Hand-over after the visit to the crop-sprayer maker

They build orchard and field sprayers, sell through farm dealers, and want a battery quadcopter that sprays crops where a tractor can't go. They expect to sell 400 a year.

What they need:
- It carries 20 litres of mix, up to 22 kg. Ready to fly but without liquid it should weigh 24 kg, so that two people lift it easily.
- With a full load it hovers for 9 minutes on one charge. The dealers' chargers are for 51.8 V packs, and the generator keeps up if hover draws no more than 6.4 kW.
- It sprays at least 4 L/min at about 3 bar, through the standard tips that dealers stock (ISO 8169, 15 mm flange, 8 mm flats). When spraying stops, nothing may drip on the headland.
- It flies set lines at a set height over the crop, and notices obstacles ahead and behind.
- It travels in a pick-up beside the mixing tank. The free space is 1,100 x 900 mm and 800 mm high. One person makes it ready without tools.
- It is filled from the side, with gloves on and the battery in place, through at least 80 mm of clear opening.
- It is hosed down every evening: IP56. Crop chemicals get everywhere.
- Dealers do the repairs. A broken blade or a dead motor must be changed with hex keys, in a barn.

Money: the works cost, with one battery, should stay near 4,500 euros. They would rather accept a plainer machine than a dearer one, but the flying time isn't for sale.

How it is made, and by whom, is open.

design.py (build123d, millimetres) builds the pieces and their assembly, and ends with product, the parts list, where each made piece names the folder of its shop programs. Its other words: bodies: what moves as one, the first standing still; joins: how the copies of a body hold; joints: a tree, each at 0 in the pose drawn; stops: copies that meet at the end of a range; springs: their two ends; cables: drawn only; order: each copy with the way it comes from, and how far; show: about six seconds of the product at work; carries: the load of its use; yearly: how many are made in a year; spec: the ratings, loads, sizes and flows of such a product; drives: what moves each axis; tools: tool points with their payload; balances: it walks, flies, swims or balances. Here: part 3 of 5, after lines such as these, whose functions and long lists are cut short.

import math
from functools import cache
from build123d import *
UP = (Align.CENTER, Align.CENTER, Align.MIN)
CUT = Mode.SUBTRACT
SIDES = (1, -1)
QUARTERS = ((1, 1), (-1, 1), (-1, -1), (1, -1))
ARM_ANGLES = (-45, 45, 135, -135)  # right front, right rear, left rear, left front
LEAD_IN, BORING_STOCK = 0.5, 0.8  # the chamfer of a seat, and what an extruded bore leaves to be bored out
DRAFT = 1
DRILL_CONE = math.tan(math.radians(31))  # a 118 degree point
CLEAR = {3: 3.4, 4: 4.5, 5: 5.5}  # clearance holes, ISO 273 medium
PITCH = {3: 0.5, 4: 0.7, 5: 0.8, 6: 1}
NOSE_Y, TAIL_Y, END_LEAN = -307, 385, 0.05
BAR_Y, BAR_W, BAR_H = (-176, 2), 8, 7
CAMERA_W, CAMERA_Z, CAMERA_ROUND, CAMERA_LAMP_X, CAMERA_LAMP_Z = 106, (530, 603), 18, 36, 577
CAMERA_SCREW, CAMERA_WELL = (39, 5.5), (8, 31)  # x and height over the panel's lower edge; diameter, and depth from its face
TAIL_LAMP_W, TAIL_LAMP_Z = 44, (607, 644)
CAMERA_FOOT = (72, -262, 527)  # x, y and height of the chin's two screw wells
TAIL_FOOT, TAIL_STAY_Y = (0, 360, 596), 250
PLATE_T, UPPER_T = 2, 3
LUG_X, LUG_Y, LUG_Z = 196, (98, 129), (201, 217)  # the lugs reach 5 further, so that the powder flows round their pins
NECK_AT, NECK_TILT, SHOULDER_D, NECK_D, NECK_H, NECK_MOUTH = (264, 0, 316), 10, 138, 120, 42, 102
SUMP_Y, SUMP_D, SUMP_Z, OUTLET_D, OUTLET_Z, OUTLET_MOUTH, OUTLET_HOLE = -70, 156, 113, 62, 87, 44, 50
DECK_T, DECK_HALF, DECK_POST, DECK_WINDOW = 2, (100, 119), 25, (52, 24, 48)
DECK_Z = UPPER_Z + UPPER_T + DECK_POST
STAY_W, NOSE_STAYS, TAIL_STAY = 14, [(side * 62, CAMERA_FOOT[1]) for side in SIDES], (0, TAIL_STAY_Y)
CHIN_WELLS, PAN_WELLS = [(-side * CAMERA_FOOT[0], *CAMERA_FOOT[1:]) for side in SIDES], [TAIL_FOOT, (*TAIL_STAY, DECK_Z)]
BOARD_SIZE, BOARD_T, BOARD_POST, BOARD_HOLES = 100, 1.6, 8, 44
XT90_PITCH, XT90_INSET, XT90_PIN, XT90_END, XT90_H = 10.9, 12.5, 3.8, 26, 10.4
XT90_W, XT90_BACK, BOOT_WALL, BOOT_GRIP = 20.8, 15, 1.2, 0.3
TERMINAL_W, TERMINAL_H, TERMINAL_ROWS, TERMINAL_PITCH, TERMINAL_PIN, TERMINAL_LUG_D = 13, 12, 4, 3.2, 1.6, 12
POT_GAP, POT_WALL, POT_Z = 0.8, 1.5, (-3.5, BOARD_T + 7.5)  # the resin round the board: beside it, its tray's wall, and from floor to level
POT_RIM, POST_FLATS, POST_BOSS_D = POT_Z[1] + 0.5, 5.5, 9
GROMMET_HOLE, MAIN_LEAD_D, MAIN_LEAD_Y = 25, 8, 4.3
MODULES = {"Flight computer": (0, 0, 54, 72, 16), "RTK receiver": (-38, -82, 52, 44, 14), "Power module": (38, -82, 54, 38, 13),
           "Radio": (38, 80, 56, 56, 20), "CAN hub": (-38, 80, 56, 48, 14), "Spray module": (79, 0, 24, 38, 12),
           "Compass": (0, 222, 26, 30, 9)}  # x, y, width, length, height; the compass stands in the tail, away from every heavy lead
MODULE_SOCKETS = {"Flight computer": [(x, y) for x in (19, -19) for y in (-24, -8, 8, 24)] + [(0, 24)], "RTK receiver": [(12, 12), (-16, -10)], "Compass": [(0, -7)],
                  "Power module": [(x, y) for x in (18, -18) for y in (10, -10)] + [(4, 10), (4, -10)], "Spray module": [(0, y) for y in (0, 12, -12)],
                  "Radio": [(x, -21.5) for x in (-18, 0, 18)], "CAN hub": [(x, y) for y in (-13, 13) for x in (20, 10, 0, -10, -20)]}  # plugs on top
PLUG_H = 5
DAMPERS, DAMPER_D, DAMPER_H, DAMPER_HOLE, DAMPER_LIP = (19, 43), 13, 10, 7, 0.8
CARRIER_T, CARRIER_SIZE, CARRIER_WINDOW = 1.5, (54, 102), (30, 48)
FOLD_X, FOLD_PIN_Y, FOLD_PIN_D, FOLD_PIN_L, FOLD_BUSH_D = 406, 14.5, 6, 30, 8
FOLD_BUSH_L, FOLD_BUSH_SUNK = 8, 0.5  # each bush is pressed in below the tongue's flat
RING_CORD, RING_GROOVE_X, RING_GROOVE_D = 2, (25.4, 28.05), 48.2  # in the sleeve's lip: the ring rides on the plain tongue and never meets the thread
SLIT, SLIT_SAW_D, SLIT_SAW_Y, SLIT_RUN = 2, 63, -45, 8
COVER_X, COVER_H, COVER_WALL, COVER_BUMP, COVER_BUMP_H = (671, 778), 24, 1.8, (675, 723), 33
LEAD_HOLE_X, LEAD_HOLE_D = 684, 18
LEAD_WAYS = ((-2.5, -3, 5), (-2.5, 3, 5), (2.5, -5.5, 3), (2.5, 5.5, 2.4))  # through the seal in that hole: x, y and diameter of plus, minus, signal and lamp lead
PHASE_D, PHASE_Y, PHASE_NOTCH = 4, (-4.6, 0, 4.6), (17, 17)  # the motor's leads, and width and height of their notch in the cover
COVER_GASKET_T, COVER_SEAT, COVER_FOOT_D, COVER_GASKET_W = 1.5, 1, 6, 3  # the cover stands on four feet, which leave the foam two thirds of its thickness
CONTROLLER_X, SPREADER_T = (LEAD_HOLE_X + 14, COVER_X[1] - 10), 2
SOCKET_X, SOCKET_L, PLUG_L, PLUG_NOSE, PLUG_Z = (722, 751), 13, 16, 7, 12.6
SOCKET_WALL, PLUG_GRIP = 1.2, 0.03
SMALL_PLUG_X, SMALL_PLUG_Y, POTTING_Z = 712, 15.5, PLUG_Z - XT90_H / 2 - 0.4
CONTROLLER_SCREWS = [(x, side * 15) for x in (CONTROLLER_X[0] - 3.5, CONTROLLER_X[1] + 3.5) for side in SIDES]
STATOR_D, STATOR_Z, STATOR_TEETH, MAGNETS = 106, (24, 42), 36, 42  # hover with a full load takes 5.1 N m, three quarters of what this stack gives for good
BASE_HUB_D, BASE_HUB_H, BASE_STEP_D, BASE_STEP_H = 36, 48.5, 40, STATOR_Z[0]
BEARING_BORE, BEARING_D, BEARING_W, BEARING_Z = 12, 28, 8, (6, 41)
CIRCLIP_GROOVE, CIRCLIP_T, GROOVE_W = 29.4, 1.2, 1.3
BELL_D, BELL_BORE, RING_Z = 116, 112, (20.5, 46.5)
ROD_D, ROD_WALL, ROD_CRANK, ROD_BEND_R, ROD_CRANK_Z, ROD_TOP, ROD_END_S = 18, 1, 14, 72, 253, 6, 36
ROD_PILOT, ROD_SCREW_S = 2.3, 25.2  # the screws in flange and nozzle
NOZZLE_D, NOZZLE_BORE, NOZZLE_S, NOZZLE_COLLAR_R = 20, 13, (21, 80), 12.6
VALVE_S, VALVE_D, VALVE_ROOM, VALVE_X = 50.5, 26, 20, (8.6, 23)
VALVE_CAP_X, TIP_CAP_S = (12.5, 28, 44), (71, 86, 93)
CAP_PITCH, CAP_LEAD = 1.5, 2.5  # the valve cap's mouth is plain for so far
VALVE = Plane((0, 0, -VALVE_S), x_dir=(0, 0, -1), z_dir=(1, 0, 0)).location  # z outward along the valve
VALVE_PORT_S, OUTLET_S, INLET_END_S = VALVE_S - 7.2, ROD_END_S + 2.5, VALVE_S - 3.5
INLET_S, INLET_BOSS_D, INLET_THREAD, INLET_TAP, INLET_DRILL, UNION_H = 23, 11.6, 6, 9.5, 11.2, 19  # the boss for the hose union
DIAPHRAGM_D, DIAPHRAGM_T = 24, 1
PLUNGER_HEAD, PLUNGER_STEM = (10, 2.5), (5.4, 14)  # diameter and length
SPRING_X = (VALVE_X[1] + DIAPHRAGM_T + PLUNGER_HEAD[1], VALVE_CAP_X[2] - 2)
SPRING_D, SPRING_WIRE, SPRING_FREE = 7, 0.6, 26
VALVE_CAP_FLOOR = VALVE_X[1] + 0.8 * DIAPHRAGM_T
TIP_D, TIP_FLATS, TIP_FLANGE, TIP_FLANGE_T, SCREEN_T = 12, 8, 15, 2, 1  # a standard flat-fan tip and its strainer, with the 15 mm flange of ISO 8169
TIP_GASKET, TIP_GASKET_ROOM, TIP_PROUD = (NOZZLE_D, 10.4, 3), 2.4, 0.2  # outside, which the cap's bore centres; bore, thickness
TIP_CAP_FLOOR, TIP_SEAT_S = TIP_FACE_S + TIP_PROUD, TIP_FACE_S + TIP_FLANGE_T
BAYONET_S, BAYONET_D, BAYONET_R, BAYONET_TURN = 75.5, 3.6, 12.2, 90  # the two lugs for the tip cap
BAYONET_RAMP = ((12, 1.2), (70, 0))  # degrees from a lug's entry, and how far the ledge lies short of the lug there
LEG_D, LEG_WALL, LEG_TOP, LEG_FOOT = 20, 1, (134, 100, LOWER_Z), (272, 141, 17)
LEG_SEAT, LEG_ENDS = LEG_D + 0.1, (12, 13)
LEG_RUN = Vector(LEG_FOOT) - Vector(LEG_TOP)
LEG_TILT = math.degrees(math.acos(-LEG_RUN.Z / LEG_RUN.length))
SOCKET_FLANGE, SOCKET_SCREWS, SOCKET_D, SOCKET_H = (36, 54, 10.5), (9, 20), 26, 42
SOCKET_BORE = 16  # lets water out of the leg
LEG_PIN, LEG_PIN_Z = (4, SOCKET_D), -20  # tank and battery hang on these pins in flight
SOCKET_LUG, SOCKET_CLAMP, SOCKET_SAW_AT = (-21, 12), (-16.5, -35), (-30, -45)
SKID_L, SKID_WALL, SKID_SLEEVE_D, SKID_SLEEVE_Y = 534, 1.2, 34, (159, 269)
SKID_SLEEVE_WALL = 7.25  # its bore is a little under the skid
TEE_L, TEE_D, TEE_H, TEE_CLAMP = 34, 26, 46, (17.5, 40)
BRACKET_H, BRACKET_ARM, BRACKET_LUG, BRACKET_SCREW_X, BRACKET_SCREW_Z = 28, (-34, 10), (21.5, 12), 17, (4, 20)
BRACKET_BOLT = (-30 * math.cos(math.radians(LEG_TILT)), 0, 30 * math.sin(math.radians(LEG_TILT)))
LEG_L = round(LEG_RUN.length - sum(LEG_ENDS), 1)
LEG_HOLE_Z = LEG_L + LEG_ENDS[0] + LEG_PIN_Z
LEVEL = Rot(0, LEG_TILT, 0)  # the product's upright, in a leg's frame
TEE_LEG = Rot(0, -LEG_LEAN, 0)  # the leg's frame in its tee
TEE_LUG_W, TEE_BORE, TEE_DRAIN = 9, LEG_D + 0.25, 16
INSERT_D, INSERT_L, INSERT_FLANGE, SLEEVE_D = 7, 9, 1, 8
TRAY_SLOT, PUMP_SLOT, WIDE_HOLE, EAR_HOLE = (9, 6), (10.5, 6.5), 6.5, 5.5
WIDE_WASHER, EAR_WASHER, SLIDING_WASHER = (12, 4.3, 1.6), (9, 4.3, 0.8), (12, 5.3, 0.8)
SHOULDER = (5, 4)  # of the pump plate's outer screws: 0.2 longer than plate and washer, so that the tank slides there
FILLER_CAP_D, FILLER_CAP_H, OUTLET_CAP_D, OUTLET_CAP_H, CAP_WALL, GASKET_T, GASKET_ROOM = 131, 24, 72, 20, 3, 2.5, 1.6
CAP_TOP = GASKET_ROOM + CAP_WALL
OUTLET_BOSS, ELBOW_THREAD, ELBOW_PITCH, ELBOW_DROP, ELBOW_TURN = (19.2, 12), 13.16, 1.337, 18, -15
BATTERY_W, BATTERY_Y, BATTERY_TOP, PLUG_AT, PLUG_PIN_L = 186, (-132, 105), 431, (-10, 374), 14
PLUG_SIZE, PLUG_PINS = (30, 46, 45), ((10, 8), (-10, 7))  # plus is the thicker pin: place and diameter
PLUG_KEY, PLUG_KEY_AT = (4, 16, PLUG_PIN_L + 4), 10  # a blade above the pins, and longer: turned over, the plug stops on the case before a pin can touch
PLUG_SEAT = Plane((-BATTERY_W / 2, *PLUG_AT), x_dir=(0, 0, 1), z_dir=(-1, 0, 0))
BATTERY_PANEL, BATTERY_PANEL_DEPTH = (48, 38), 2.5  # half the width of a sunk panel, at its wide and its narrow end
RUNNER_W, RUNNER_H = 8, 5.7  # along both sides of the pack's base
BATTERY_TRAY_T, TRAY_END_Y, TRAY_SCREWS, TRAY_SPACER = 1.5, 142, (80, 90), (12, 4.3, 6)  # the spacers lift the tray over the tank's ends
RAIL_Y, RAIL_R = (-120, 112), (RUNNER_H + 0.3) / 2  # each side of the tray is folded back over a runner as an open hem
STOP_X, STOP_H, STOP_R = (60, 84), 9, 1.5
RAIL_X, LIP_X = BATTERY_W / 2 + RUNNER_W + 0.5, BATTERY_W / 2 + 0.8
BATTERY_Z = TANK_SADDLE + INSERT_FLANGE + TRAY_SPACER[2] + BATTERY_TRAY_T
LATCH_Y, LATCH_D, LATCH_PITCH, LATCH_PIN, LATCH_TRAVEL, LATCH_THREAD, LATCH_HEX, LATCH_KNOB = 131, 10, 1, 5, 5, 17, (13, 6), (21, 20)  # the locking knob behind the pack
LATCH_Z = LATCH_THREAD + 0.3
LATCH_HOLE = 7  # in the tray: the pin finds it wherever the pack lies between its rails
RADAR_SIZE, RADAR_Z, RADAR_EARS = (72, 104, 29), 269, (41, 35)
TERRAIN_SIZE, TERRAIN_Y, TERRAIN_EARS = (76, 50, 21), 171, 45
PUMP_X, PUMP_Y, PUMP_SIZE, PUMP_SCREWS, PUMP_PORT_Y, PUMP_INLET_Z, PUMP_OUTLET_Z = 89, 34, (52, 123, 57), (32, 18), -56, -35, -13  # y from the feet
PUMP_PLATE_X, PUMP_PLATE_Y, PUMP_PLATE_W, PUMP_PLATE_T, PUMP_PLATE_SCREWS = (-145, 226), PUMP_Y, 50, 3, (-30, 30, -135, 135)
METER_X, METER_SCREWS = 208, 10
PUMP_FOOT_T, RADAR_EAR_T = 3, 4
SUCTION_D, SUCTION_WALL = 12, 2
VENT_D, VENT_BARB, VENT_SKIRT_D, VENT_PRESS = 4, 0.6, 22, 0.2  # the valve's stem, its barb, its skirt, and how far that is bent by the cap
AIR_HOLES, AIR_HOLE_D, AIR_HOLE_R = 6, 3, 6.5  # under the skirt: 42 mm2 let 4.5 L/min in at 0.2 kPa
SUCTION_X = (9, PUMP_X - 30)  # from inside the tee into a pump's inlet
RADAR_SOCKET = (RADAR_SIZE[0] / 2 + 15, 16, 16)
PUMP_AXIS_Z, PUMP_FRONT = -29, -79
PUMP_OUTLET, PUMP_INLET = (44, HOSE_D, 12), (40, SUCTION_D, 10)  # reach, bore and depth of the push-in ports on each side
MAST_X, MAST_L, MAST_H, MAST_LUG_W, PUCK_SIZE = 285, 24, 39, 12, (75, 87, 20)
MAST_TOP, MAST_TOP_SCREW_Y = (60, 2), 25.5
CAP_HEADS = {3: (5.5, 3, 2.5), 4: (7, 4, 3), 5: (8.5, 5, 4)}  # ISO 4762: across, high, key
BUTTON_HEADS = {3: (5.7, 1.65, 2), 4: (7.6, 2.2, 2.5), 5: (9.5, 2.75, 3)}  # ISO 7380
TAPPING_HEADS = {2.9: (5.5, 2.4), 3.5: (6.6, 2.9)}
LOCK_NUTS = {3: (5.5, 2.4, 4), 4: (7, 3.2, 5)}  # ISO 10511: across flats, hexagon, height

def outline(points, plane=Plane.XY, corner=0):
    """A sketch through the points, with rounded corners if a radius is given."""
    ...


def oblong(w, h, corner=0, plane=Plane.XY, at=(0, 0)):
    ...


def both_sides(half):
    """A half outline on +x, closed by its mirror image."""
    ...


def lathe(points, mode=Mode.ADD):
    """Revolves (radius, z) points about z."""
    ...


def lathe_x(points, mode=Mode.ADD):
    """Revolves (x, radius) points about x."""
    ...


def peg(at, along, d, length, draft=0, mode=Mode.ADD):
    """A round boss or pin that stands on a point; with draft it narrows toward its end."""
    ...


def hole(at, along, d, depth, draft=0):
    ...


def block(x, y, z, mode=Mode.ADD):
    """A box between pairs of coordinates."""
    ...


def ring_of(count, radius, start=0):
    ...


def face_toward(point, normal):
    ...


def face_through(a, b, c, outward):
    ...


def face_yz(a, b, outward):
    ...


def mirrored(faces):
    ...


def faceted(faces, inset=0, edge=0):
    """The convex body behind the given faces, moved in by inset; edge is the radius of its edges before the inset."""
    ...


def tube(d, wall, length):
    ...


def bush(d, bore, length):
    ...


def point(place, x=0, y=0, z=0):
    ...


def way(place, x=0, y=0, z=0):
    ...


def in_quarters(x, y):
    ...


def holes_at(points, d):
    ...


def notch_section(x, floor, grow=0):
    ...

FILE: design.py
def nozzle_cores():
    """What is hollow in the nozzle body: the rod's socket with the inlet, the outlet, and the valve chamber with its seat and ports."""
    (s0, s1), (floor, end) = NOZZLE_S, VALVE_X
    with BuildPart() as inlet:
        peg((0, 0, -s0), (0, 0, -1), ROD_D + 0.36, ROD_END_S - s0, 0.5)
        peg((0, 0, -ROD_END_S), (0, 0, 1), INLET_BOSS_D, ROD_END_S - INLET_S, 0.5, CUT)
        peg((0, 0, -INLET_S), (0, 0, -1), 4, VALVE_PORT_S + 1.8 - INLET_S, 0.5)
    with BuildPart() as outlet:
        peg((0, 0, -s1), (0, 0, 1), NOZZLE_BORE + 0.3, s1 - OUTLET_S, 0.5)
        peg((0, 0, -s1), (0, 0, 1), TIP_FLANGE + 0.3, SCREEN_T, DRAFT)
        with BuildSketch(Plane.XY.offset(-OUTLET_S)), Locations((NOZZLE_D / 4, 0)):
            SlotCenterToCenter(NOZZLE_D / 2, 7)  # the wall round the inlet's way to the valve
        extrude(amount=OUTLET_S - INLET_END_S, taper=DRAFT, mode=CUT)
    with BuildPart() as valve:
        peg((end, 0, -VALVE_S), (-1, 0, 0), VALVE_ROOM, end - floor, DRAFT)
        peg((floor, 0, -VALVE_S), (1, 0, 0), 7, end - floor, DRAFT, CUT)
        peg((end, 0, -VALVE_S), (-1, 0, 0), 3.8, end - 4, 0.5)
        peg((floor, 0, -VALVE_PORT_S), (-1, 0, 0), 3, floor, 0.5)
        add([inlet.part, outlet.part], mode=CUT)
    return inlet.part, outlet.part, valve.part


@cache
def nozzle_moulding():
    (s0, s1), r, collar = NOZZLE_S, NOZZLE_D / 2, NOZZLE_COLLAR_R
    floor, end = VALVE_X
    with BuildPart() as body:
        lathe([(0, -s0), (collar - 0.4, -s0), (collar, -s0 - 0.4), (collar, -s0 - 8), (11.3, -s0 - 9), (11.3, -ROD_END_S - 1), (r, -ROD_END_S - 3), (r, 4 - TIP_CAP_S[0]), (r + 1.5, 3 - TIP_CAP_S[0]),
               (r + 1.5, 1 - TIP_CAP_S[0]), (r, 0.5 - TIP_CAP_S[0]), (r, 0.6 - s1), (r - 0.6, -s1), (0, -s1)])
        add(VALVE * revolve(outline([(0, 3), (8, 3), (VALVE_D / 2, floor), (VALVE_D / 2, end - 0.6), (VALVE_D / 2 - 0.6, end), (0, end)], Plane.XZ), Axis.Z, mode=Mode.PRIVATE))
        for side in SIDES:
            peg((0, side * (r - 1), -BAYONET_S), (0, side, 0), BAYONET_D, BAYONET_R - r + 1)
        add(nozzle_cores(), mode=CUT)
    return body.part


def make_nozzle_body():
    """Liquid comes down the inlet, lifts the diaphragm off its seat at 0.4 bar, and leaves through the seat to the tip."""
    with BuildPart() as body:
        add(nozzle_moulding())
        hole((0, 0, -INLET_S), (0, 0, -1), INLET_THREAD, INLET_TAP)
        hole((0, 0, -INLET_S), (0, 0, -1), INLET_THREAD - PITCH[INLET_THREAD], INLET_DRILL)
        for side in SIDES:
            hole((side * NOZZLE_COLLAR_R, 0, -ROD_SCREW_S), (-side, 0, 0), ROD_PILOT, 4.5)
    return body.part


def wings(count, start, reach, z, thick=2.2):
    """Finger ribs on a cap; they narrow away from its mouth at z[0]."""
    with BuildSketch(Plane.XY.offset(z[0])) as ribs, PolarLocations((start + reach) / 2, count):
        Rectangle(reach - start, thick)
    extrude(ribs.sketch, amount=z[1] - z[0], taper=DRAFT)


def make_valve_cap():
    mouth, shoulder, top = VALVE_CAP_X
    r, squeeze = VALVE_D / 2, VALVE_CAP_FLOOR
    with BuildPart() as cap:
        lathe([(r, mouth + CAP_LEAD), (r + 0.35, mouth + CAP_LEAD), (r + 0.45, mouth), (r + 3, mouth), (r + 2.6, shoulder - 1), (r + 1.6, shoulder), (8.3, shoulder), (7.8, top - 1), (6.8, top), (0, top), (0, top - 2), (4.8, top - 2), (5.2, squeeze + 1.4),
               (VALVE_ROOM / 2, squeeze + 1), (VALVE_ROOM / 2, squeeze), (r, squeeze)])
        wings(4, r + 1, r + 6, (mouth, shoulder - 2))
        hole((0, 0, top), (0, 0, -1), 1.5, 2)  # vents the spring's room
    return cap.part


def make_diaphragm():
    with BuildPart() as disc:
        Cylinder(DIAPHRAGM_D / 2, DIAPHRAGM_T, align=UP)
    return disc.part


def plunger_profile():
    (head, high), (stem, length) = PLUNGER_HEAD, PLUNGER_STEM
    return [(head / 2, 0), (head / 2, high), (stem / 2, high), (stem / 2, high + length - 0.6), (stem / 2 - 0.6, high + length)]


def make_valve_plunger():
    profile = plunger_profile()
    with BuildPart() as plunger:
        lathe([(0, 0), *profile, (0, profile[-1][1])])
    return plunger.part


def make_valve_spring():
    return tube(SPRING_D, SPRING_WIRE, SPRING_X[1] - SPRING_X[0])


def tip_section(play=0, z=0):
    """The tip's nose, with its two flats."""
    with BuildSketch(Plane.XY.offset(z)) as nose:
        Circle(TIP_D / 2 + play)
        Rectangle(2 * TIP_D, TIP_FLATS + 2 * play, mode=Mode.INTERSECT)
    return nose.sketch


def tip_cap_core():
    """The bore for body and gasket, the seat for the tip's flange, and the slot that keys the tip's flats."""
    mouth, r, seat = TIP_CAP_S[0], NOZZLE_D / 2, TIP_FLANGE / 2 + 0.15
    with BuildPart() as core:
        lathe([(0, mouth), (r + 0.3 + LEAD_IN, mouth), (r + 0.3, mouth + LEAD_IN), (r + 0.15, TIP_CAP_FLOOR), (seat + 0.05, TIP_CAP_FLOOR), (seat, TIP_SEAT_S), (0, TIP_SEAT_S)])
        extrude(tip_section(0.15, TIP_SEAT_S), amount=2.4, dir=(0, 0, 1))
    return core.part

def bayonet_track():
    """The way of one lug: in at the mouth, up a ramp that squeezes the gasket, and along a level ledge to its stop."""
    mouth, shoulder, _ = TIP_CAP_S
    ledge, r, half = BAYONET_S - BAYONET_D / 2, NOZZLE_D / 2, math.degrees(math.asin(BAYONET_D / NOZZLE_D))
    with BuildPart() as track:
        for z, grow in ((mouth - 1, 0), (shoulder + 1, 0.25)):
            spread = half + math.degrees(grow / r)
            with BuildSketch(Plane.XY.offset(z)):
                Circle(BAYONET_R + 0.3 + grow)
                Circle(r + 0.1 - grow, mode=CUT)
                Polygon((0, 0), *(ring_of(1, 3 * r, a)[0] for a in (-spread - 2, BAYONET_TURN / 2, BAYONET_TURN + spread)), align=None, mode=Mode.INTERSECT)
        loft(ruled=True)
        foot, top = (Vector(*ring_of(1, r + 1, a)[0], ledge - short) for a, short in BAYONET_RAMP)
        ramp = face_through(foot, top, top + Vector((foot + top).X, (foot + top).Y), (0, 0, 1))
        add(faceted([ramp, face_toward((0, 0, ledge), (0, 0, 1)), face_toward(foot, (0, -1, 0))]), mode=CUT)
    return track.part


def make_tip_cap():
    """A quarter-turn cap; on its stop it holds the fan across the line of flight. z = s: the mouth is at the lowest z, toward the body."""
    mouth, shoulder, end = TIP_CAP_S
    r = NOZZLE_D / 2
    with BuildPart() as cap:
        lathe([(0, mouth), (r + 4.5, mouth), (r + 4.2, shoulder - 0.6), (r + 3.6, shoulder), (r - 0.4, shoulder + 0.4), (r - 0.6, end), (TIP_D / 2 + 1, end), (TIP_D / 2 + 0.9, TIP_SEAT_S + 2.4), (0, TIP_SEAT_S + 2.4)])
        wings(4, r + 3.4, r + 7.5, (mouth, shoulder - 1))
        add([tip_cap_core(), bayonet_track(), bayonet_track().rotate(Axis.Z, 180)], mode=CUT)
    return cap.part


def make_tip_gasket():
    return bush(*TIP_GASKET)


# ======================================================================== Legs and skids
def leg_place(k):
    """At the top of a leg: z up along it, x outward."""
    a, b = QUARTERS[k]
    return Pos(a * LEG_TOP[0], b * LEG_TOP[1], LEG_TOP[2]) * Rot(0, 0, math.degrees(math.atan2(b * LEG_RUN.Y, a * LEG_RUN.X))) * Rot(0, -LEG_TILT, 0)


def bracket_place(k):
    return leg_place(k) * Pos(0, 0, (LUG_Z[1] - LEG_TOP[2]) / math.cos(math.radians(LEG_TILT)))


def tee_place(k):
    """Where a leg meets its skid: x along the skid toward its end, z up between the two legs."""
    a, b = QUARTERS[k]
    return Plane((a * LEG_FOOT[0], b * LEG_FOOT[1], LEG_FOOT[2]), x_dir=(0, b, 0), z_dir=(-a * LEG_RUN.X, 0, -LEG_RUN.Z)).location


def socket_boss():
    with BuildSketch() as boss:
        Circle(SOCKET_D / 2)
        add(oblong(-SOCKET_LUG[0], SOCKET_LUG[1], 2, at=(SOCKET_LUG[0] / 2, 0)))
        fillet(boss.vertices().filter_by(lambda v: -12.5 < v.X < -10), 6.5)
    return boss.sketch


def socket_flange():
    with BuildSketch() as flange:
        add(oblong(SOCKET_FLANGE[0] + 4, SOCKET_FLANGE[1], 6, at=(-2, 0)))
    return flange.sketch


def make_leg_socket():
    with BuildPart() as socket:
        extrude(Pos(0, 0, -SOCKET_FLANGE[2]) * socket_flange(), amount=25, dir=(0, 0, 1))
        split(bisect_by=Plane(LEVEL), keep=Keep.BOTTOM)
        extrude(Pos(0, 0, -SOCKET_H) * socket_boss(), amount=SOCKET_H - SOCKET_FLANGE[2], dir=(0, 0, 1))
        hole((0, 0, -SOCKET_H), (0, 0, 1), LEG_SEAT, SOCKET_H - LEG_ENDS[0])
        hole((0, 0, -SOCKET_H), (0, 0, 1), SOCKET_BORE, 60)
        for x, y in in_quarters(*SOCKET_SCREWS):
            hole(point(LEVEL, x, y), way(LEVEL, z=-1), 4, 20)
        hole((0, -SOCKET_D, LEG_PIN_Z), (0, 1, 0), LEG_PIN[0], 2 * SOCKET_D)
        hole((SOCKET_SAW_AT[0], -SLIT / 2, SOCKET_SAW_AT[1]), (0, 1, 0), SLIT_SAW_D, SLIT)
        hole((SOCKET_CLAMP[0], 0, SOCKET_CLAMP[1]), (0, 1, 0), CLEAR[3], 12)
        hole((SOCKET_CLAMP[0], 0, SOCKET_CLAMP[1]), (0, -1, 0), 3, 12)
    return socket.part


def make_leg():
    with BuildPart() as leg:
        add(tube(LEG_D, LEG_WALL, LEG_L))
        hole((0, -LEG_D, LEG_HOLE_Z), (0, 1, 0), LEG_PIN[0], 2 * LEG_D)
    return leg.part


def make_skid():
    return tube(LEG_D, SKID_WALL, SKID_L)


def make_skid_sleeve():
    return tube(SKID_SLEEVE_D, SKID_SLEEVE_WALL, SKID_SLEEVE_Y[1] - SKID_SLEEVE_Y[0])


def tee_slit():
    with BuildPart() as slit:
        extrude(outline(both_sides([(0.7, TEE_H - 19), (1.2, TEE_H + 30)]), Plane.YZ.offset(-7)), amount=16, dir=(-1, 0, 0))
    return TEE_LEG * slit.part


def tee_blank():
    """The tee without its two bores."""
    r, (x, z) = TEE_D / 2, TEE_CLAMP
    with BuildPart() as tee:
        lathe_x([(-TEE_L / 2, 0), (-TEE_L / 2, r - 0.3), (0.3 - TEE_L / 2, r + 0.3), (TEE_L / 2 - 0.3, r + 0.3), (TEE_L / 2, r - 0.3), (TEE_L / 2, 0)])
        add(TEE_LEG * revolve(outline([(0, 0), (r - 0.2, 0), (r - 0.2, z - 6), (r + 1, z - 5), (r + 1, TEE_H - 1), (r - 0.4, TEE_H), (0, TEE_H)], Plane.XZ), Axis.Z, mode=Mode.PRIVATE))
        lug = Plane(point(TEE_LEG, -x + 2, 0, z), x_dir=way(TEE_LEG, x=1), z_dir=(0, 1, 0))
        extrude(oblong(13, 10, 3, lug), amount=TEE_LUG_W / 2, both=True, taper=2)
        add(tee_slit(), mode=CUT)
        hole(point(TEE_LEG, -x, -6, z), (0, 1, 0), CLEAR[3], 12)
    return tee.part


def make_skid_tee():
    with BuildPart() as tee:
        add(tee_blank())
        hole((-TEE_L, 0, 0), (1, 0, 0), TEE_BORE, 2 * TEE_L)
        seat = [(0, 0), (TEE_DRAIN / 2, 0), (TEE_DRAIN / 2, LEG_ENDS[1] - DRILL_CONE * (TEE_BORE - TEE_DRAIN) / 2), (TEE_BORE / 2, LEG_ENDS[1]), (TEE_BORE / 2, TEE_H), (0, TEE_H)]
        add(TEE_LEG * revolve(outline(seat, Plane.XZ), Axis.Z, mode=Mode.PRIVATE), mode=CUT)
    return tee.part


def bracket_section():
    with BuildSketch() as section:
        Circle(SOCKET_D / 2 - 0.5)
        add(oblong(-BRACKET_ARM[0], BRACKET_ARM[1], 2, at=(BRACKET_ARM[0] / 2, 0)))
        add(oblong(BRACKET_LUG[0], BRACKET_LUG[1], 1.5, at=(BRACKET_LUG[0] / 2, 0)))
        Circle(LEG_SEAT / 2, mode=CUT)
    return section.sketch


def make_tank_bracket():
    with BuildPart() as bracket:
        extrude(Pos(0, 0, -10) * bracket_section(), amount=BRACKET_H + 10, dir=(0, 0, 1))
        split(bisect_by=Plane(LEVEL))
        block((0, BRACKET_LUG[0]), (-SLIT / 2, SLIT / 2), (-10, BRACKET_H), CUT)
        hole(BRACKET_BOLT, way(LEVEL, z=1), 5, 25)
        for z in BRACKET_SCREW_Z:
            hole((BRACKET_SCREW_X, 0, z), (0, 1, 0), CLEAR[3], 7)
            hole((BRACKET_SCREW_X, 0, z), (0, -1, 0), 3, 7)
    return bracket.part


# ======================================================================== Caps, tray and pump plate
def screw_cap(thread, across, height, ribs):
    """A cap with grip ribs; z = 0 on the rim of the neck, z outward."""
    r, top, mouth = thread / 2, CAP_TOP, CAP_TOP - height
    with BuildPart() as cap:
        lathe([(r, mouth), (r + CAP_WALL + 0.4, mouth), (r + CAP_WALL, top - 1.5), (r + CAP_WALL - 1.5, top), (0, top), (0, GASKET_ROOM), (r, GASKET_ROOM)])
        wings(ribs, r + 1, across / 2, (mouth, top - 2), 3)
    return cap.part


def make_filler_cap():
    with BuildPart() as cap:
        add(screw_cap(NECK_D, FILLER_CAP_D, FILLER_CAP_H, 24))
        hole((0, 0, 0), (0, 0, 1), VENT_D, 10)
        for x, y in ring_of(AIR_HOLES, AIR_HOLE_R):
            hole((x, y, 0), (0, 0, 1), AIR_HOLE_D, 10)
    return cap.part


def make_outlet_cap():
    with BuildPart() as cap:
        add(screw_cap(OUTLET_D, OUTLET_CAP_D, OUTLET_CAP_H, 12))
        peg((0, 0, CAP_TOP), (0, 0, 1), OUTLET_BOSS[0] + 0.4, OUTLET_BOSS[1], DRAFT)
        hole((0, 0, 0), (0, 0, 1), ELBOW_THREAD, 20)  # G1/4, ISO 228
    return cap.part


def make_filler_gasket():
    return tube(NECK_D + 0.4, 5.6, GASKET_T)


def make_outlet_gasket():
    return tube(OUTLET_D - 1, 5, GASKET_T)


def battery_tray_floor(rail_end, stop_end):
    """The tray's floor with its slots; rail_end and stop_end are how far rails and front stops reach in the flat."""
    x, front = RAIL_X - RAIL_R - 2, BATTERY_Y[0] + STOP_R + 2
    with BuildSketch() as floor:
        add(oblong(2 * x, TRAY_END_Y - front, 4, at=(0, (TRAY_END_Y + front) / 2)))
        add(oblong(2 * rail_end, RAIL_Y[1] - RAIL_Y[0], at=(0, sum(RAIL_Y) / 2)))
        for side in SIDES:
            add(oblong(STOP_X[1] - STOP_X[0], front + 1 - stop_end, at=(side * sum(STOP_X) / 2, (front + 1 + stop_end) / 2)))
        with GridLocations(72, 30, 2, 8):
            SlotOverall(60, 22, mode=CUT)
        for x, y in in_quarters(*TRAY_SCREWS):
            with Locations((x, y)):
                SlotOverall(*TRAY_SLOT, rotation=math.degrees(math.atan2(y, x)), mode=CUT)
        holes_at([(0, LATCH_Y)], LATCH_HOLE)
    return floor.sketch


def rail_section():
    t, middle = BATTERY_TRAY_T, BATTERY_TRAY_T + RAIL_R
    with BuildSketch(Plane.XZ.offset(-RAIL_Y[0])) as section:
        with Locations((RAIL_X - RAIL_R - 10, middle)):
            SlotCenterToCenter(20, 2 * (RAIL_R + t))
            SlotCenterToCenter(20, 2 * RAIL_R, mode=CUT)
        with Locations((LIP_X - 20, middle)):
            Rectangle(40, 20, mode=CUT)
    return section.sketch


def stop_section():
    t, y = BATTERY_TRAY_T, BATTERY_Y[0]
    with BuildSketch(Plane.YZ.offset(STOP_X[0])) as section:
        add(oblong(20, 40, STOP_R + t, at=(y - t + 10, 20)))
        add(oblong(20, 40, STOP_R, at=(y + 10, t + 20)), mode=CUT)
        add(oblong(STOP_R + t, STOP_H, at=(y + (STOP_R - t) / 2, STOP_H / 2)), mode=Mode.INTERSECT)
    return section.sketch


def make_battery_tray():
    """The pack slides in from behind, with its runners under the lips of two rails, until it meets the front stops."""
    with BuildPart() as tray:
        extrude(battery_tray_floor(RAIL_X - RAIL_R, BATTERY_Y[0] + STOP_R), amount=BATTERY_TRAY_T)
        extrude(rail_section(), amount=RAIL_Y[1] - RAIL_Y[0], dir=(0, 1, 0))
        extrude(stop_section(), amount=STOP_X[1] - STOP_X[0], dir=(1, 0, 0))
        mirror(about=Plane.YZ)
    return tray.part


def pump_screws():
    return [(side * PUMP_X + x, y) for side in SIDES for x, y in in_quarters(*PUMP_SCREWS)]


def pump_plate_blank():
    """The plate without its tapped holes; y = 0 on its middle line."""
    with BuildSketch() as plate:
        add(oblong(PUMP_PLATE_X[1] - PUMP_PLATE_X[0], PUMP_PLATE_W, 6, at=(sum(PUMP_PLATE_X) / 2, 0)))
        for x, length in ((-PUMP_X, 52), (0, 40), (PUMP_X, 52), (166, 44)):
            add(oblong(length, 32, 8, at=(x, 0)), mode=CUT)
        holes_at([(x, 0) for x in PUMP_PLATE_SCREWS[:2]], WIDE_HOLE)
        with Locations(*((x, 0) for x in PUMP_PLATE_SCREWS[2:])):
            SlotOverall(*PUMP_SLOT, mode=CUT)
        holes_at([(METER_X, side * METER_SCREWS) for side in SIDES], CLEAR[3])
    return plate.sketch


def make_pump_plate():
    with BuildPart() as plate:
        with BuildSketch():
            add(pump_plate_blank())
            holes_at(pump_screws(), 3)
        extrude(amount=PUMP_PLATE_T)
    return plate.part


def make_suction_pipe():
    return tube(SUCTION_D, SUCTION_WALL, SUCTION_X[1] - SUCTION_X[0])


# ======================================================================== Standard parts
def hexagon(flats, z, height, mode=Mode.ADD):
    with BuildSketch(Plane.XY.offset(z)) as shape:
        RegularPolygon(flats / 2, 6, major_radius=False)
    extrude(shape.sketch, amount=height, mode=mode)


def shank(d, length):
    return [(0, -length), (0.39 * d, -length), (d / 2, 0.12 * d - length), (d / 2, 0)]


@cache
def cap_screw(d, length):
    across, high, key = CAP_HEADS[d]
    with BuildPart() as screw:
        lathe([*shank(d, length), (across / 2, 0), (across / 2, 0.9 * high), (0.45 * across, high), (0, high)])
        hexagon(key, 0.45 * high, high, CUT)
    return screw.part


@cache
def button_screw(d, length):
    across, high, key = BUTTON_HEADS[d]
    with BuildPart() as screw:
        lathe([*shank(d, length), (across / 2, 0), (across / 2, 0.15 * high), (0.42 * across, 0.55 * high), (0.26 * across, high), (0, high)])
        hexagon(key, 0.4 * high, high, CUT)
    return screw.part


def make_shoulder_screw():
    d, length = SHOULDER
    with BuildPart() as screw:
        lathe([*((r, z - length) for r, z in shank(4, 7)), (d / 2, -length), (d / 2, 0), (4.5, 0), (4.5, 3.6), (4.1, 4), (0, 4)])
        hexagon(2.5, 1.5, 3, CUT)
    return screw.part


@cache
def tapping_screw(d, length):
    across, high = TAPPING_HEADS[d]
    with BuildPart() as screw:
        lathe([(0, -length), (0.1 * d, -length), (d / 2, 0.8 * d - length), (d / 2, 0), (across / 2, 0), (across / 2, 0.55 * high), (0.33 * across, high), (0, high)])
        for a, b in ((0.25 * across, 0.35), (0.35, 0.25 * across)):
            block((-a, a), (-b, b), (0.46 * high, high), CUT)
    return screw.part


@cache
def lock_nut(d):
    flats, body, high = LOCK_NUTS[d]
    with BuildPart() as nut:
        hexagon(flats, 0, body)
        peg((0, 0, body), (0, 0, 1), 0.94 * flats, high - body, 12)
        hole((0, 0, 0), (0, 0, 1), d, high)
    return nut.part


def dowel(d, length):
    with BuildPart() as pin:
        Cylinder(d / 2, length, align=UP)
        chamfer(pin.edges().filter_by(GeomType.CIRCLE), d / 10)
    return pin.part


def spring_pin(d, length):
    """ISO 8752, as it sits in its hole."""
    with BuildPart() as pin:
        Cylinder(d / 2, length, align=UP)
        chamfer(pin.edges().filter_by(GeomType.CIRCLE), d / 10)
        hole((0, 0, 0), (0, 0, 1), 0.6 * d, length)
        block((0, d), (-0.06 * d, 0.06 * d), (0, length), CUT)
    return pin.part


def o_ring(bore, cord):
    with BuildPart() as ring:
        Torus((bore + cord) / 2, cord / 2)
    return ring.part


def wave_washer(outside, bore, strip, height):
    """Three waves, at its working height."""
    wave = (height - strip) / 2
    edges = [Edge.make_spline([(x, y, wave + wave * math.cos(3 * math.atan2(y, x))) for x, y in ring_of(36, d / 2)], periodic=True) for d in (bore, outside)]
    with BuildPart() as washer:
        extrude(Face.make_surface_from_curves(*edges), amount=strip, dir=(0, 0, 1))
    return washer.part


def standoff(length):
    with BuildPart() as post:
        Cylinder(3.25, length, align=UP)
        chamfer(post.edges().filter_by(GeomType.CIRCLE), 0.44)
        with BuildSketch():
            RegularPolygon(POST_FLATS / 2, 6, major_radius=False, rotation=30)
        extrude(amount=length, mode=Mode.INTERSECT)
        for z, sense in ((0, 1), (length, -1)):
            hole((0, 0, z), (0, 0, sense), 3, min(8, length / 2))
    return post.part


def make_rim_insert():
    with BuildPart() as insert:
        lathe([(1.5, 0), (2, 0), (2, -4), (1.5, -4)])
    return insert.part


def make_fold_bush():
    r, bore, length = FOLD_BUSH_D / 2, FOLD_PIN_D / 2 + 0.015, FOLD_BUSH_L
    with BuildPart() as bush:
        lathe([(bore, 0), (r - 0.2, 0), (r, 0.6), (r, length - 0.6), (r - 0.2, length), (bore, length)])
    return bush.part


def make_bearing_inner():
    return bush(17.1, BEARING_BORE, BEARING_W)


def make_bearing_outer():
    with BuildPart() as ring:
        lathe([(8.65, 0.3), (11.5, 0.3), (11.5, 0), (BEARING_D / 2, 0), (BEARING_D / 2, BEARING_W), (11.5, BEARING_W), (11.5, BEARING_W - 0.3), (8.65, BEARING_W - 0.3)])
    return ring.part


def make_circlip():
    """DIN 472, 28 x 1.2, as it sits in its groove."""
    r = CIRCLIP_GROOVE / 2
    with BuildPart() as ring:
        with BuildSketch():
            Circle(r)
            with Locations((0, -0.6)):
                Circle(r - 2.3, mode=CUT)
            with Locations((4.6, 3.1 - r), (-4.6, 3.1 - r)):
                Circle(2.1)
                Circle(1, mode=CUT)
            Rectangle(5.4, 2 * r, align=(Align.CENTER, Align.MAX), mode=CUT)
        extrude(amount=CIRCLIP_T)
    return ring.part


def make_lock_ring():
    """O-ring 44 x 2, as it lies in the sleeve's groove; the tongue squeezes it by 20%."""
    return o_ring(RING_GROOVE_D - 2 * RING_CORD, RING_CORD)


def make_grommet():
    r = GROMMET_HOLE / 2
    with BuildPart() as grommet:
        lathe([(9.5, 2), (14.9, 2), (15.5, 1.4), (15.5, 0), (r, 0), (r, -PLATE_T), (15.5, -PLATE_T), (15.5, -3.4), (14.9, -4), (9.5, -4)])
    return grommet.part


def rubber_sleeve(hole_d, bore, length):
    """Lines a hole, with z = 0 under its flange."""
    r = hole_d / 2 + 0.15
    with BuildPart() as sleeve:
        lathe([(bore / 2 + 0.15, -1.2), (hole_d / 2 + 1.5, -1.2), (hole_d / 2 + 1.5, 0), (r, 0), (r, length - 0.5), (r - 0.4, length), (bore / 2 + 0.3, length)])
    return sleeve.part


def make_damping_ball():
    """z = 0 on the deck; a lip at each end snaps through deck and computer plate."""
    neck, lip, r, top = DAMPER_HOLE / 2, DAMPER_HOLE / 2 + DAMPER_LIP, DAMPER_D / 2, DAMPER_H + CARRIER_T
    with BuildPart() as ball:
        with BuildSketch(Plane.XZ):
            with BuildLine():
                belly = ThreePointArc((lip + 0.5, 0), (r, DAMPER_H / 2), (lip + 0.5, DAMPER_H))
                room = ThreePointArc((neck, 1), (r - 1, DAMPER_H / 2), (neck, DAMPER_H - 1))
                Polyline(belly @ 0, (neck, 0), (neck, -DECK_T), (lip, -DECK_T), (neck - 0.5, -DECK_T - 1.8), (2, -DECK_T - 1.8), (2, 1), room @ 0)
                Polyline(belly @ 1, (neck, DAMPER_H), (neck, top), (lip, top), (neck - 0.5, top + 1.8), (2, top + 1.8), (2, DAMPER_H - 1), room @ 1)
            make_face()
        revolve(axis=Axis.Z)
    return ball.part


def make_lead_tie():
    """Drawn tight round both battery leads; it stops on the grommet when the plug is pulled."""
    with BuildPart() as tie:
        with BuildSketch():
            SlotCenterToCenter(2 * MAIN_LEAD_Y, MAIN_LEAD_D + 3.4, rotation=90)
            add(oblong(6, 6, 1, at=(-MAIN_LEAD_D, 0)))
            SlotCenterToCenter(2 * MAIN_LEAD_Y, MAIN_LEAD_D + 1, rotation=90, mode=CUT)
        extrude(amount=3.6)
    return tie.part


def make_skid_plug():
    r = LEG_D / 2
    with BuildPart() as plug:
        lathe([(0, 3), (r - 1.2, 3), (r, 1.8), (r, 0), (r - SKID_WALL + 0.25, 0), (r - SKID_WALL + 0.25, -9), (r - 2.7, -11), (r - 3.9, -11), (r - 3.9, 0), (0, 0)])
    return plug.part


def make_tank_insert():
    """Blind; its collar stands clear of the skin, so that a screw clamps on brass."""
    with BuildPart() as insert:
        peg((0, 0, 0), (0, 0, -1), INSERT_D, INSERT_L)
        chamfer(insert.edges().group_by(Axis.Z)[0], 0.6)
        peg((0, 0, 0), (0, 0, 1), 11, INSERT_FLANGE)
        hole((0, 0, INSERT_FLANGE), (0, 0, -1), 4, INSERT_L)
    return insert.part


def make_lug_sleeve():
    high = LUG_Z[1] - LUG_Z[0]
    with BuildPart() as sleeve:
        lathe([(2.65, -1), (7, -1), (7, 0), (SLEEVE_D / 2, 0), (SLEEVE_D / 2, high), (2.65, high)])
    return sleeve.part


def make_latch_body():
    with BuildPart() as body:
        lathe([*shank(LATCH_D, LATCH_THREAD), (0, 0)])
        hexagon(LATCH_HEX[0], 0, LATCH_HEX[1])
        Cylinder(LATCH_PIN / 2 + 0.03, 4 * LATCH_THREAD, mode=CUT)
    return body.part


def make_latch_knob():
    """The sprung pin with its knob, drawn with the pin out."""
    (across, high), low, tip, r = LATCH_KNOB, LATCH_HEX[1] + 0.3, -LATCH_THREAD - LATCH_TRAVEL, LATCH_PIN / 2
    with BuildPart() as knob:
        lathe([(0, tip), (r - 0.4, tip), (r, tip + 0.4), (r, low), (0.31 * across, low), (0.33 * across, low + 0.4 * high), (across / 2, low + 0.6 * high), (across / 2, low + 0.75 * high),
               (0.3 * across, low + 0.95 * high), (0, low + high)])
    return knob.part


# ======================================================================== Bought units
def make_stator():
    """Laminated core with its teeth, on a spoked carrier."""
    z0, z1 = STATOR_Z
    with BuildPart() as core:
        with BuildSketch(Plane.XY.offset(z0)):
            Circle(41)
            with PolarLocations(46, STATOR_TEETH):
                Rectangle(13, 3.6)
            with PolarLocations(STATOR_D / 2 - 0.8, STATOR_TEETH):
                Rectangle(1.4, 7.4)
            with PolarLocations(29, 6):
                Circle(8.5, mode=CUT)
            Circle(BASE_HUB_D / 2 + 0.02, mode=CUT)
        extrude(amount=z1 - z0)
    return core.part


def make_winding():
    """A coil on each tooth, and the ring of leads that links them."""
    z0, z1 = STATOR_Z
    with BuildPart() as coils:
        with PolarLocations(46.5, STATOR_TEETH), Locations((0, 0, (z0 + z1) / 2)):
            Box(9, 7, z1 - z0 + 6)
            Box(9, 3.6, z1 - z0, mode=CUT)
        lathe([(40, z0 - 5), (44, z0 - 5), (44, z0 - 2), (40, z0 - 2)])
    return coils.part


def make_magnet_ring():
    """The bell's steel wall with its magnets bonded in."""
    with BuildPart() as ring:
        lathe([(BELL_BORE / 2, RING_Z[0]), (BELL_D / 2, RING_Z[0]), (BELL_D / 2, RING_Z[1]), (BELL_BORE / 2, RING_Z[1])])
        with PolarLocations(STATOR_D / 2 + 2.1, MAGNETS), Locations((0, 0, sum(STATOR_Z) / 2)):
            Box(3, 6.4, STATOR_Z[1] - STATOR_Z[0] + 1)
    return ring.part


def keyed_section(x, grow=0):
    """Across a plug or socket on the controller: one corner is cut, so that it fits one way only."""
    return Pos(0, 0, PLUG_Z - XT90_H / 2) * xt90_section(x, grow)


def make_controller():
    """Heat spreader, the potted board with its keyed sockets, and two capacitors; z = 0 on the tray."""
    x0, x1 = CONTROLLER_X
    with BuildPart() as esc:
        block((x0, x1), (-20, 20), (0, POTTING_Z))
        for x, y in CONTROLLER_SCREWS:
            extrude(oblong(7, 7, at=(x, y)), amount=SPREADER_T)
            hole((x, y, 0), (0, 0, 1), CLEAR[3], SPREADER_T)
        for mouth, inward in zip(SOCKET_X, SIDES):
            block((mouth, mouth + inward * SOCKET_L), (-XT90_W / 2 + 1, XT90_W / 2 - 1), (POTTING_Z, PLUG_Z))
            extrude(keyed_section(mouth), amount=SOCKET_L, dir=(inward, 0, 0))
            extrude(keyed_section(mouth, -SOCKET_WALL), amount=PLUG_NOSE + 0.5, dir=(inward, 0, 0), mode=CUT)
        # signal and lamp lead, each in a keyed plug of its own width, drawn mated
        for side, half in zip(SIDES, (3, 4)):
            y, top = side * SMALL_PLUG_Y, PLUG_Z + 3
            extrude(outline([(y - half, POTTING_Z), (y + half, POTTING_Z), (y + half, top - 2), (y + half - 2, top), (y - half, top)], Plane.YZ.offset(SMALL_PLUG_X)), amount=22, dir=(1, 0, 0))
            peg((x1 - 2, y, POTTING_Z + 3), (-1, 0, 0), 8, 28)
    return esc.part


def controller_plug(mouth, inward, leads):
    """Its nose lies in the socket; the leads, each a (y, diameter), leave its back through a seal."""
    with BuildPart() as plug:
        extrude(keyed_section(mouth), amount=PLUG_L, dir=(-inward, 0, 0))
        extrude(keyed_section(mouth, PLUG_GRIP - SOCKET_WALL), amount=PLUG_NOSE, dir=(inward, 0, 0))
        chamfer(plug.edges().group_by(Axis.X)[-1 if inward > 0 else 0], 0.5)
        for y, d in leads:
            hole((mouth - inward * PLUG_L, y, PLUG_Z), (inward, 0, 0), d, 4)
    return plug.part


def make_power_plug():
    return controller_plug(SOCKET_X[0], 1, [(side * XT90_PITCH / 2, 5) for side in SIDES])


def make_phase_plug():
    return controller_plug(SOCKET_X[1], -1, [(y, PHASE_D) for y in PHASE_Y])


def make_lead_sleeve():
    """Shuts the hole through tray and tube round the four leads; z = 0 on the tray."""
    r = LEAD_HOLE_D / 2 + BOOT_GRIP
    with BuildPart() as seal:
        lathe([(0, 1.2), (r + 1.2, 1.2), (r + 1.2, 0), (r, 0), (r, -7.2), (r - 0.6, -8), (0, -8)])
        for x, y, d in LEAD_WAYS:
            hole((x, y, -8), (0, 0, 1), d, 10)
    return seal.part


def make_phase_grommet():
    """Fills the cover's notch round the three phase leads, with a flange on each side of the wall; in the cover's frame."""
    inner, outer = COVER_X[1] - COVER_WALL - 0.6, COVER_X[1]
    with BuildPart() as grommet:
        extrude(notch_section(inner, 0, 0.15), amount=outer - inner, dir=(1, 0, 0))
        for x, outward in ((inner, -1), (outer, 1)):
            extrude(notch_section(x, 0, 1.2), amount=1.2, dir=(outward, 0, 0))
        for y in PHASE_Y:
            hole((inner - 2, y, PLUG_Z - COVER_SEAT), (1, 0, 0), PHASE_D, 8)
    return grommet.part


def module(name, fan=False):
    """A cased module, with the keyed plugs of its leads in its top."""
    w, length, high = MODULES[name][2:]
    with BuildPart() as case:
        extrude(oblong(w, length, 5), amount=high)
        chamfer(case.faces().sort_by(Axis.Z)[-1].edges(), 1.5)
        for x, y in MODULE_SOCKETS[name]:
            extrude(outline([(x - 3, y - 4), (x + 3, y - 4), (x + 3, y + 2.5), (x + 1.5, y + 4), (x - 3, y + 4)], Plane.XY.offset(high)), amount=PLUG_H)
        if fan:
            block((-16, 16), (-16, 16), (high, high + 8))
            hole((0, 0, high + 1), (0, 0, 1), 29, 7)
            peg((0, 0, high), (0, 0, 1), 12, 7)
            with PolarLocations(9, 7), Locations((0, 0, high)):
                Box(9, 1, 6, align=UP, rotation=(0, 0, 25))
            for side in SIDES:
                peg((side * 21, length / 2 - 7, high - 1), (0, 0, 1), 7, 28, 2)
    return case.part


def xt90_section(x, grow=0):
    y, top = XT90_W / 2 + grow, XT90_H + grow
    return outline([(-y, -grow), (y, -grow), (y, top - 3), (y - 3, top), (-y, top)], Plane.YZ.offset(x))


def make_arm_connector():
    """XT90 socket and plug, mated; x = 0 at the board's edge."""
    with BuildPart() as pair:
        extrude(xt90_section(-XT90_BACK), amount=XT90_END + XT90_BACK, dir=(1, 0, 0))
        block((12, 13), (-XT90_W / 2, XT90_W / 2), (XT90_H - 0.8, XT90_H), CUT)
    return pair.part


def make_connector_boot():
    """Grips the socket's nose and both leads, and so seals the plug"""
    start = POT_GAP + POT_WALL + 0.5
    with BuildPart() as boot:
        extrude(xt90_section(start, BOOT_WALL), amount=XT90_END + 3 - start, dir=(1, 0, 0))
        extrude(xt90_section(start, -BOOT_GRIP), amount=XT90_END - start, dir=(1, 0, 0), mode=CUT)
        for side in SIDES:
            hole((XT90_END, side * XT90_PITCH / 2, XT90_H / 2), (1, 0, 0), 5, 3)
    return boot.part


def make_battery_terminal():
    """A solder terminal with the lead's ring lug and its M5 screw."""
    with BuildPart() as terminal:
        Box(TERMINAL_W, TERMINAL_W, TERMINAL_H, align=UP)
        peg((0, 0, TERMINAL_H), (0, 0, 1), TERMINAL_LUG_D, 2)
        peg((0, 0, TERMINAL_H + 2), (0, 0, 1), 8.5, 5)
        hexagon(4, TERMINAL_H + 4, 3, CUT)
    return terminal.part


def make_terminal_boot():
    """z = 0 on the resin; it grips the terminal, and its snout, toward -x and +y, the lead"""
    low, snout = TERMINAL_H + BOARD_T - POT_Z[1], (-1, 1, 0)
    lead = (0, 0, low + MAIN_LEAD_D / 2)
    with BuildPart() as boot:
        extrude(oblong(TERMINAL_W + 2 * BOOT_WALL, TERMINAL_W + 2 * BOOT_WALL, 1.5), amount=low + MAIN_LEAD_D + 2 * BOOT_WALL)
        peg(lead, snout, MAIN_LEAD_D + 1.8, 20)
        extrude(oblong(TERMINAL_W - 2 * BOOT_GRIP, TERMINAL_W - 2 * BOOT_GRIP), amount=low + MAIN_LEAD_D + BOOT_WALL, mode=CUT)
        hole(lead, snout, MAIN_LEAD_D, 20)
    return boot.part


def sunk_screw(at, inward, d, well, depth):
    """One of a bought unit's own case screws: a well, and the head on its floor."""
    across, high, key = BUTTON_HEADS[d]
    floor = Vector(at) + Vector(inward) * depth
    hole(at, inward, well, depth)
    peg(floor, -Vector(inward), across, high, 20)
    with BuildSketch(Plane(floor - Vector(inward) * high, z_dir=inward)) as socket:
        RegularPolygon(key / 2, 6, major_radius=False)
    extrude(socket.sketch, amount=0.6 * high, mode=CUT)

def make_camera():
    """Housing of camera and lamps, in the product's frame; its foot is screwed between chin and deck."""
    (z0, z1), face = CAMERA_Z, NOSE_Y + 1
    with BuildPart() as camera:
        with BuildSketch(Plane.XZ.offset(-face)) as front:
            add(oblong(CAMERA_W, z1 - z0, at=(0, (z0 + z1) / 2)))
            fillet(front.vertices().group_by(Axis.Y)[-1], CAMERA_ROUND)
            fillet(front.vertices().group_by(Axis.Y)[0], 3)
        extrude(amount=-40)
        slope = face_yz((face, z0 + 26), (face + 30, z0), (0, -1, 0))
        split(bisect_by=Plane(slope[0], z_dir=slope[1]), keep=Keep.BOTTOM)
        for side in SIDES:
            hole((side * CAMERA_LAMP_X, face, CAMERA_LAMP_Z), (0, 1, 0), 23, 3)
            sunk_screw((side * CAMERA_SCREW[0], face, z0 + CAMERA_SCREW[1]), (0, 1, 0), 3, *CAMERA_WELL)
        hole((0, face, CAMERA_LAMP_Z), (0, 1, 0), 19, 3)
        for k in range(6):
            x = 15 * (k - 2.5)
            extrude(outline([(face + 6, z0 + 19), (face + 20, z0 + 6.8), (face + 22, z0 + 9), (face + 8, z0 + 21.2)], Plane.YZ.offset(x)), amount=1, both=True, mode=CUT)
        x, y, z = CAMERA_FOOT
        extrude(oblong(2 * x + 10, 12, 5, Plane.XY.offset(z), (0, y)), amount=DECK_Z - z)
        for well, stay in zip(CHIN_WELLS, NOSE_STAYS):
            hole(well, (0, 0, 1), 3, 7.5)
            hole((*stay, DECK_Z), (0, 0, -1), 3, 7.5)
    return camera.part


def make_camera_lamp():
    with BuildPart() as lamp:
        lathe([(0, 0), (11.5, 0), (11.5, 2.4), (8, 3.2), (0, 3.6)])
    return lamp.part


def make_camera_lens():
    with BuildPart() as lens:
        lathe([(0, 0), (9.5, 0), (9.5, 4), (7, 4), (6, 2.4), (3.5, 3.4), (0, 3.8)])
    return lens.part


def make_tail_lamp():
    """In the product's frame: a smoked window, and a foot that stands on the tail pan."""
    z0, z1 = TAIL_LAMP_Z
    x, y, z = TAIL_FOOT
    with BuildPart() as lamp:
        extrude(oblong(TAIL_LAMP_W, z1 - z0, 2, Plane.XZ.offset(1.5 - TAIL_Y), (0, (z0 + z1) / 2)), amount=8)
        block((-8, 8), (y - 6, TAIL_Y - 6), (z0, z0 + 12))
        peg(TAIL_FOOT, (0, 0, 1), 10, z0 - z + 1)
        hole(TAIL_FOOT, (0, 0, 1), 3, 7.5)
    return lamp.part


def make_light_bar():
    with BuildPart() as bar:
        extrude(oblong(BAR_W, BAR_Y[1] - BAR_Y[0], 1), amount=BAR_H + 1)
        chamfer(bar.faces().sort_by(Axis.Z)[-1].edges(), 0.6)
    return bar.part


def antenna_screws():
    return ring_of(2, MAST_TOP_SCREW_Y, ARM_ANGLES[3] + 90)


def make_antenna():
    w, length, high = PUCK_SIZE
    with BuildPart() as puck:
        extrude(oblong(w, length, 5), amount=high)
        extrude(oblong(w - 22, length - 22, 6, Plane.XY.offset(high)), amount=3.5, taper=35)
        for x, y in in_quarters(w / 2 - 5.5, length / 2 - 5.5):
            sunk_screw((x, y, high), (0, 0, -1), 3, 7, 2)
        for x, y in antenna_screws():
            hole((x, y, 0), (0, 0, 1), 3, 7.5)
    return puck.part


def make_battery():
    """z = 0 on the tray."""
    (y0, y1), x, high = BATTERY_Y, BATTERY_W / 2, BATTERY_TOP - BATTERY_Z
    with BuildPart() as pack:
        extrude(oblong(BATTERY_W, y1 - y0, 8, at=(0, (y0 + y1) / 2)), amount=high)
        chamfer(pack.edges().filter_by(Plane.XY), 2)
        for y, inward in ((y0, 1), (y1, -1)):
            # lugs by which the case is screwed shut, and two sunk panels on each end
            for side in SIDES:
                extrude(oblong(16, 13, 4, Plane.XZ.offset(-y - inward * 14), (side * (x + 1), high - 8.5)), amount=5, both=True)
                hole((side * (x + 4.5), y + inward * 8, high - 8.5), (0, inward, 0), 3.4, 12)
            for z, rise in ((high - 6, -28), (2, 17)):
                panel = both_sides(list(zip(BATTERY_PANEL, (z, z + rise))))
                loft([outline(panel, Plane.XZ.offset(-y)), outline([(a - math.copysign(BATTERY_PANEL_DEPTH, a), b + math.copysign(BATTERY_PANEL_DEPTH, z + rise / 2 - b)) for a, b in panel],
                                                                   Plane.XZ.offset(-y - inward * BATTERY_PANEL_DEPTH))], ruled=True, mode=CUT)
        # the seam under the lid
        with BuildSketch(Plane.XY.offset(high - 3.6)):
            add(oblong(BATTERY_W + 0.2, y1 - y0 + 0.2, 8, at=(0, (y0 + y1) / 2)))
            add(oblong(BATTERY_W - 1.2, y1 - y0 - 1.2, 7.4, at=(0, (y0 + y1) / 2)), mode=CUT)
        extrude(amount=0.8, mode=CUT)
        # runners with a lead-in, grooves over the tray's screws, and the foot for the locking knob
        reach, top = x + RUNNER_W, RUNNER_H
        with BuildPart():
            extrude(oblong(2 * reach, top, top / 2 - 0.1, Plane.XZ.offset(-y0 - 8), (0, top / 2)), amount=y1 - y0 - 16, dir=(0, 1, 0))
            for at, normal in [*mirrored([face_toward((reach, y0 + 20, 0), (1, -0.4, 0))]), face_toward((0, y0 + 20, top), (0, -0.2, 1))]:
                split(bisect_by=Plane(at, z_dir=normal), keep=Keep.BOTTOM)
        extrude(oblong(26, 2 * (TRAY_END_Y - y1), 8, at=(0, y1)), amount=LATCH_Z)
        hole((0, LATCH_Y, 0), (0, 0, 1), LATCH_D, LATCH_Z)
        block((x, x + 2), (PLUG_AT[0] - 12, PLUG_AT[0] + 12), (PLUG_AT[1] - BATTERY_Z - 14, PLUG_AT[1] - BATTERY_Z - 10))
        for side in SIDES:
            block((side * (TRAY_SCREWS[0] - 9), side * (TRAY_SCREWS[0] + 9)), (y0, y1), (0, WIDE_WASHER[2] + BUTTON_HEADS[4][1] + 1.3), CUT)
        # the sockets for the plug's pins, and the slot for its key
        socket = Plane(Pos(0, 0, -BATTERY_Z) * PLUG_SEAT.location)
        for y, d in PLUG_PINS:
            hole(socket.from_local_coords((0, y, 0)), (1, 0, 0), d, PLUG_PIN_L + 2)
        extrude(oblong(PLUG_KEY[0] + 0.6, PLUG_KEY[1] + 0.6, 1, socket, (PLUG_KEY_AT, 0)), amount=PLUG_KEY[2] + 1, dir=(1, 0, 0), mode=CUT)
    return pack.part


def make_battery_plug():
    """z = 0 on the battery's side, pins toward -z."""
    with BuildPart() as plug:
        extrude(oblong(*PLUG_SIZE[:2], 3), amount=PLUG_SIZE[2])
        for y, d in PLUG_PINS:
            peg((0, y, 0), (0, 0, -1), d, PLUG_PIN_L)
        extrude(oblong(*PLUG_KEY[:2], 1, at=(PLUG_KEY_AT, 0)), amount=PLUG_KEY[2], dir=(0, 0, -1))
        chamfer(plug.edges().group_by(Axis.Z)[0], 0.6)
    return plug.part


def radar(size, ears):
    w, length, high = size
    with BuildPart() as case:
        extrude(oblong(w, length, 4), amount=high)
        chamfer(case.faces().sort_by(Axis.Z)[-1].edges(), 2)
        for x, y in ears:
            extrude(oblong(18, 10, 4.9, at=(x - math.copysign(4, x), y)), amount=RADAR_EAR_T)
            hole((x, y, 0), (0, 0, 1), EAR_HOLE, RADAR_EAR_T)
    return case.part


def make_radar():
    with BuildPart() as case:
        add(radar(RADAR_SIZE, in_quarters(*RADAR_EARS)))
        peg(RADAR_SOCKET, (-1, 0, 0), 13, 16)
    return case.part


def make_terrain_radar():
    return radar(TERRAIN_SIZE, [(side * TERRAIN_EARS, 0) for side in SIDES])


def make_pump():
    """Diaphragm head, crank case and motor on one foot; z = 0 on the foot, y = 0 between its screws."""
    w, length, high = PUMP_SIZE
    with BuildPart() as pump:
        extrude(oblong(2 * PUMP_SCREWS[0] + 12, 2 * PUMP_SCREWS[1] + 12, 4), amount=-PUMP_FOOT_T)
        extrude(oblong(w - 2, high - 4, 4, Plane.XZ.offset(-PUMP_FRONT), (0, -2 - high / 2)), amount=-44)
        peg((0, PUMP_FRONT + 44, PUMP_AXIS_Z), (0, 1, 0), 46, length - 44)
        block((-14, 14), (-24, 24), (-10, -PUMP_FOOT_T))
        peg((0, PUMP_FRONT, PUMP_AXIS_Z - 4), (0, -1, 0), 13, 2, 20)
        for side in SIDES:
            for z, (reach, bore, depth), across in ((PUMP_OUTLET_Z, PUMP_OUTLET, 14), (PUMP_INLET_Z, PUMP_INLET, 17)):
                peg((0, PUMP_PORT_Y, z), (side, 0, 0), across, reach)
                hole((side * reach, PUMP_PORT_Y, z), (-side, 0, 0), bore, depth)
        for x, y in in_quarters(*PUMP_SCREWS):
            hole((x, y, 0), (0, 0, -1), CLEAR[3], PUMP_FOOT_T)
        # room for the rotor and its eccentric
        hole((0, -50, PUMP_AXIS_Z), (0, 1, 0), 6.06, length)
        hole((0, -15, PUMP_AXIS_Z), (0, 1, 0), 25, 44.2)
        hole((0, -34, PUMP_AXIS_Z), (0, 1, 0), 22, 10)
    return pump.part


def make_pump_rotor():
    """Shaft, magnet and the eccentric that rocks the diaphragm"""
    with BuildPart() as rotor:
        peg((0, -49, PUMP_AXIS_Z), (0, 1, 0), 6, 92)
        peg((0, -14.9, PUMP_AXIS_Z), (0, 1, 0), 24, 44)
        peg((0, -32, PUMP_AXIS_Z + 1.5), (0, 1, 0), 16, 6)
    return rotor.part


def blanking_plug(port):
    """Shuts a pump's spare port; z = 0 on the port's mouth."""
    _, bore, depth = port
    with BuildPart() as plug:
        lathe([(0, -depth), (bore / 2 - 0.5, -depth), (bore / 2, 0.5 - depth), (bore / 2, 0), (bore / 2 + 1.5, 0), (bore / 2 + 1.5, 3), (0, 3)])
    return plug.part
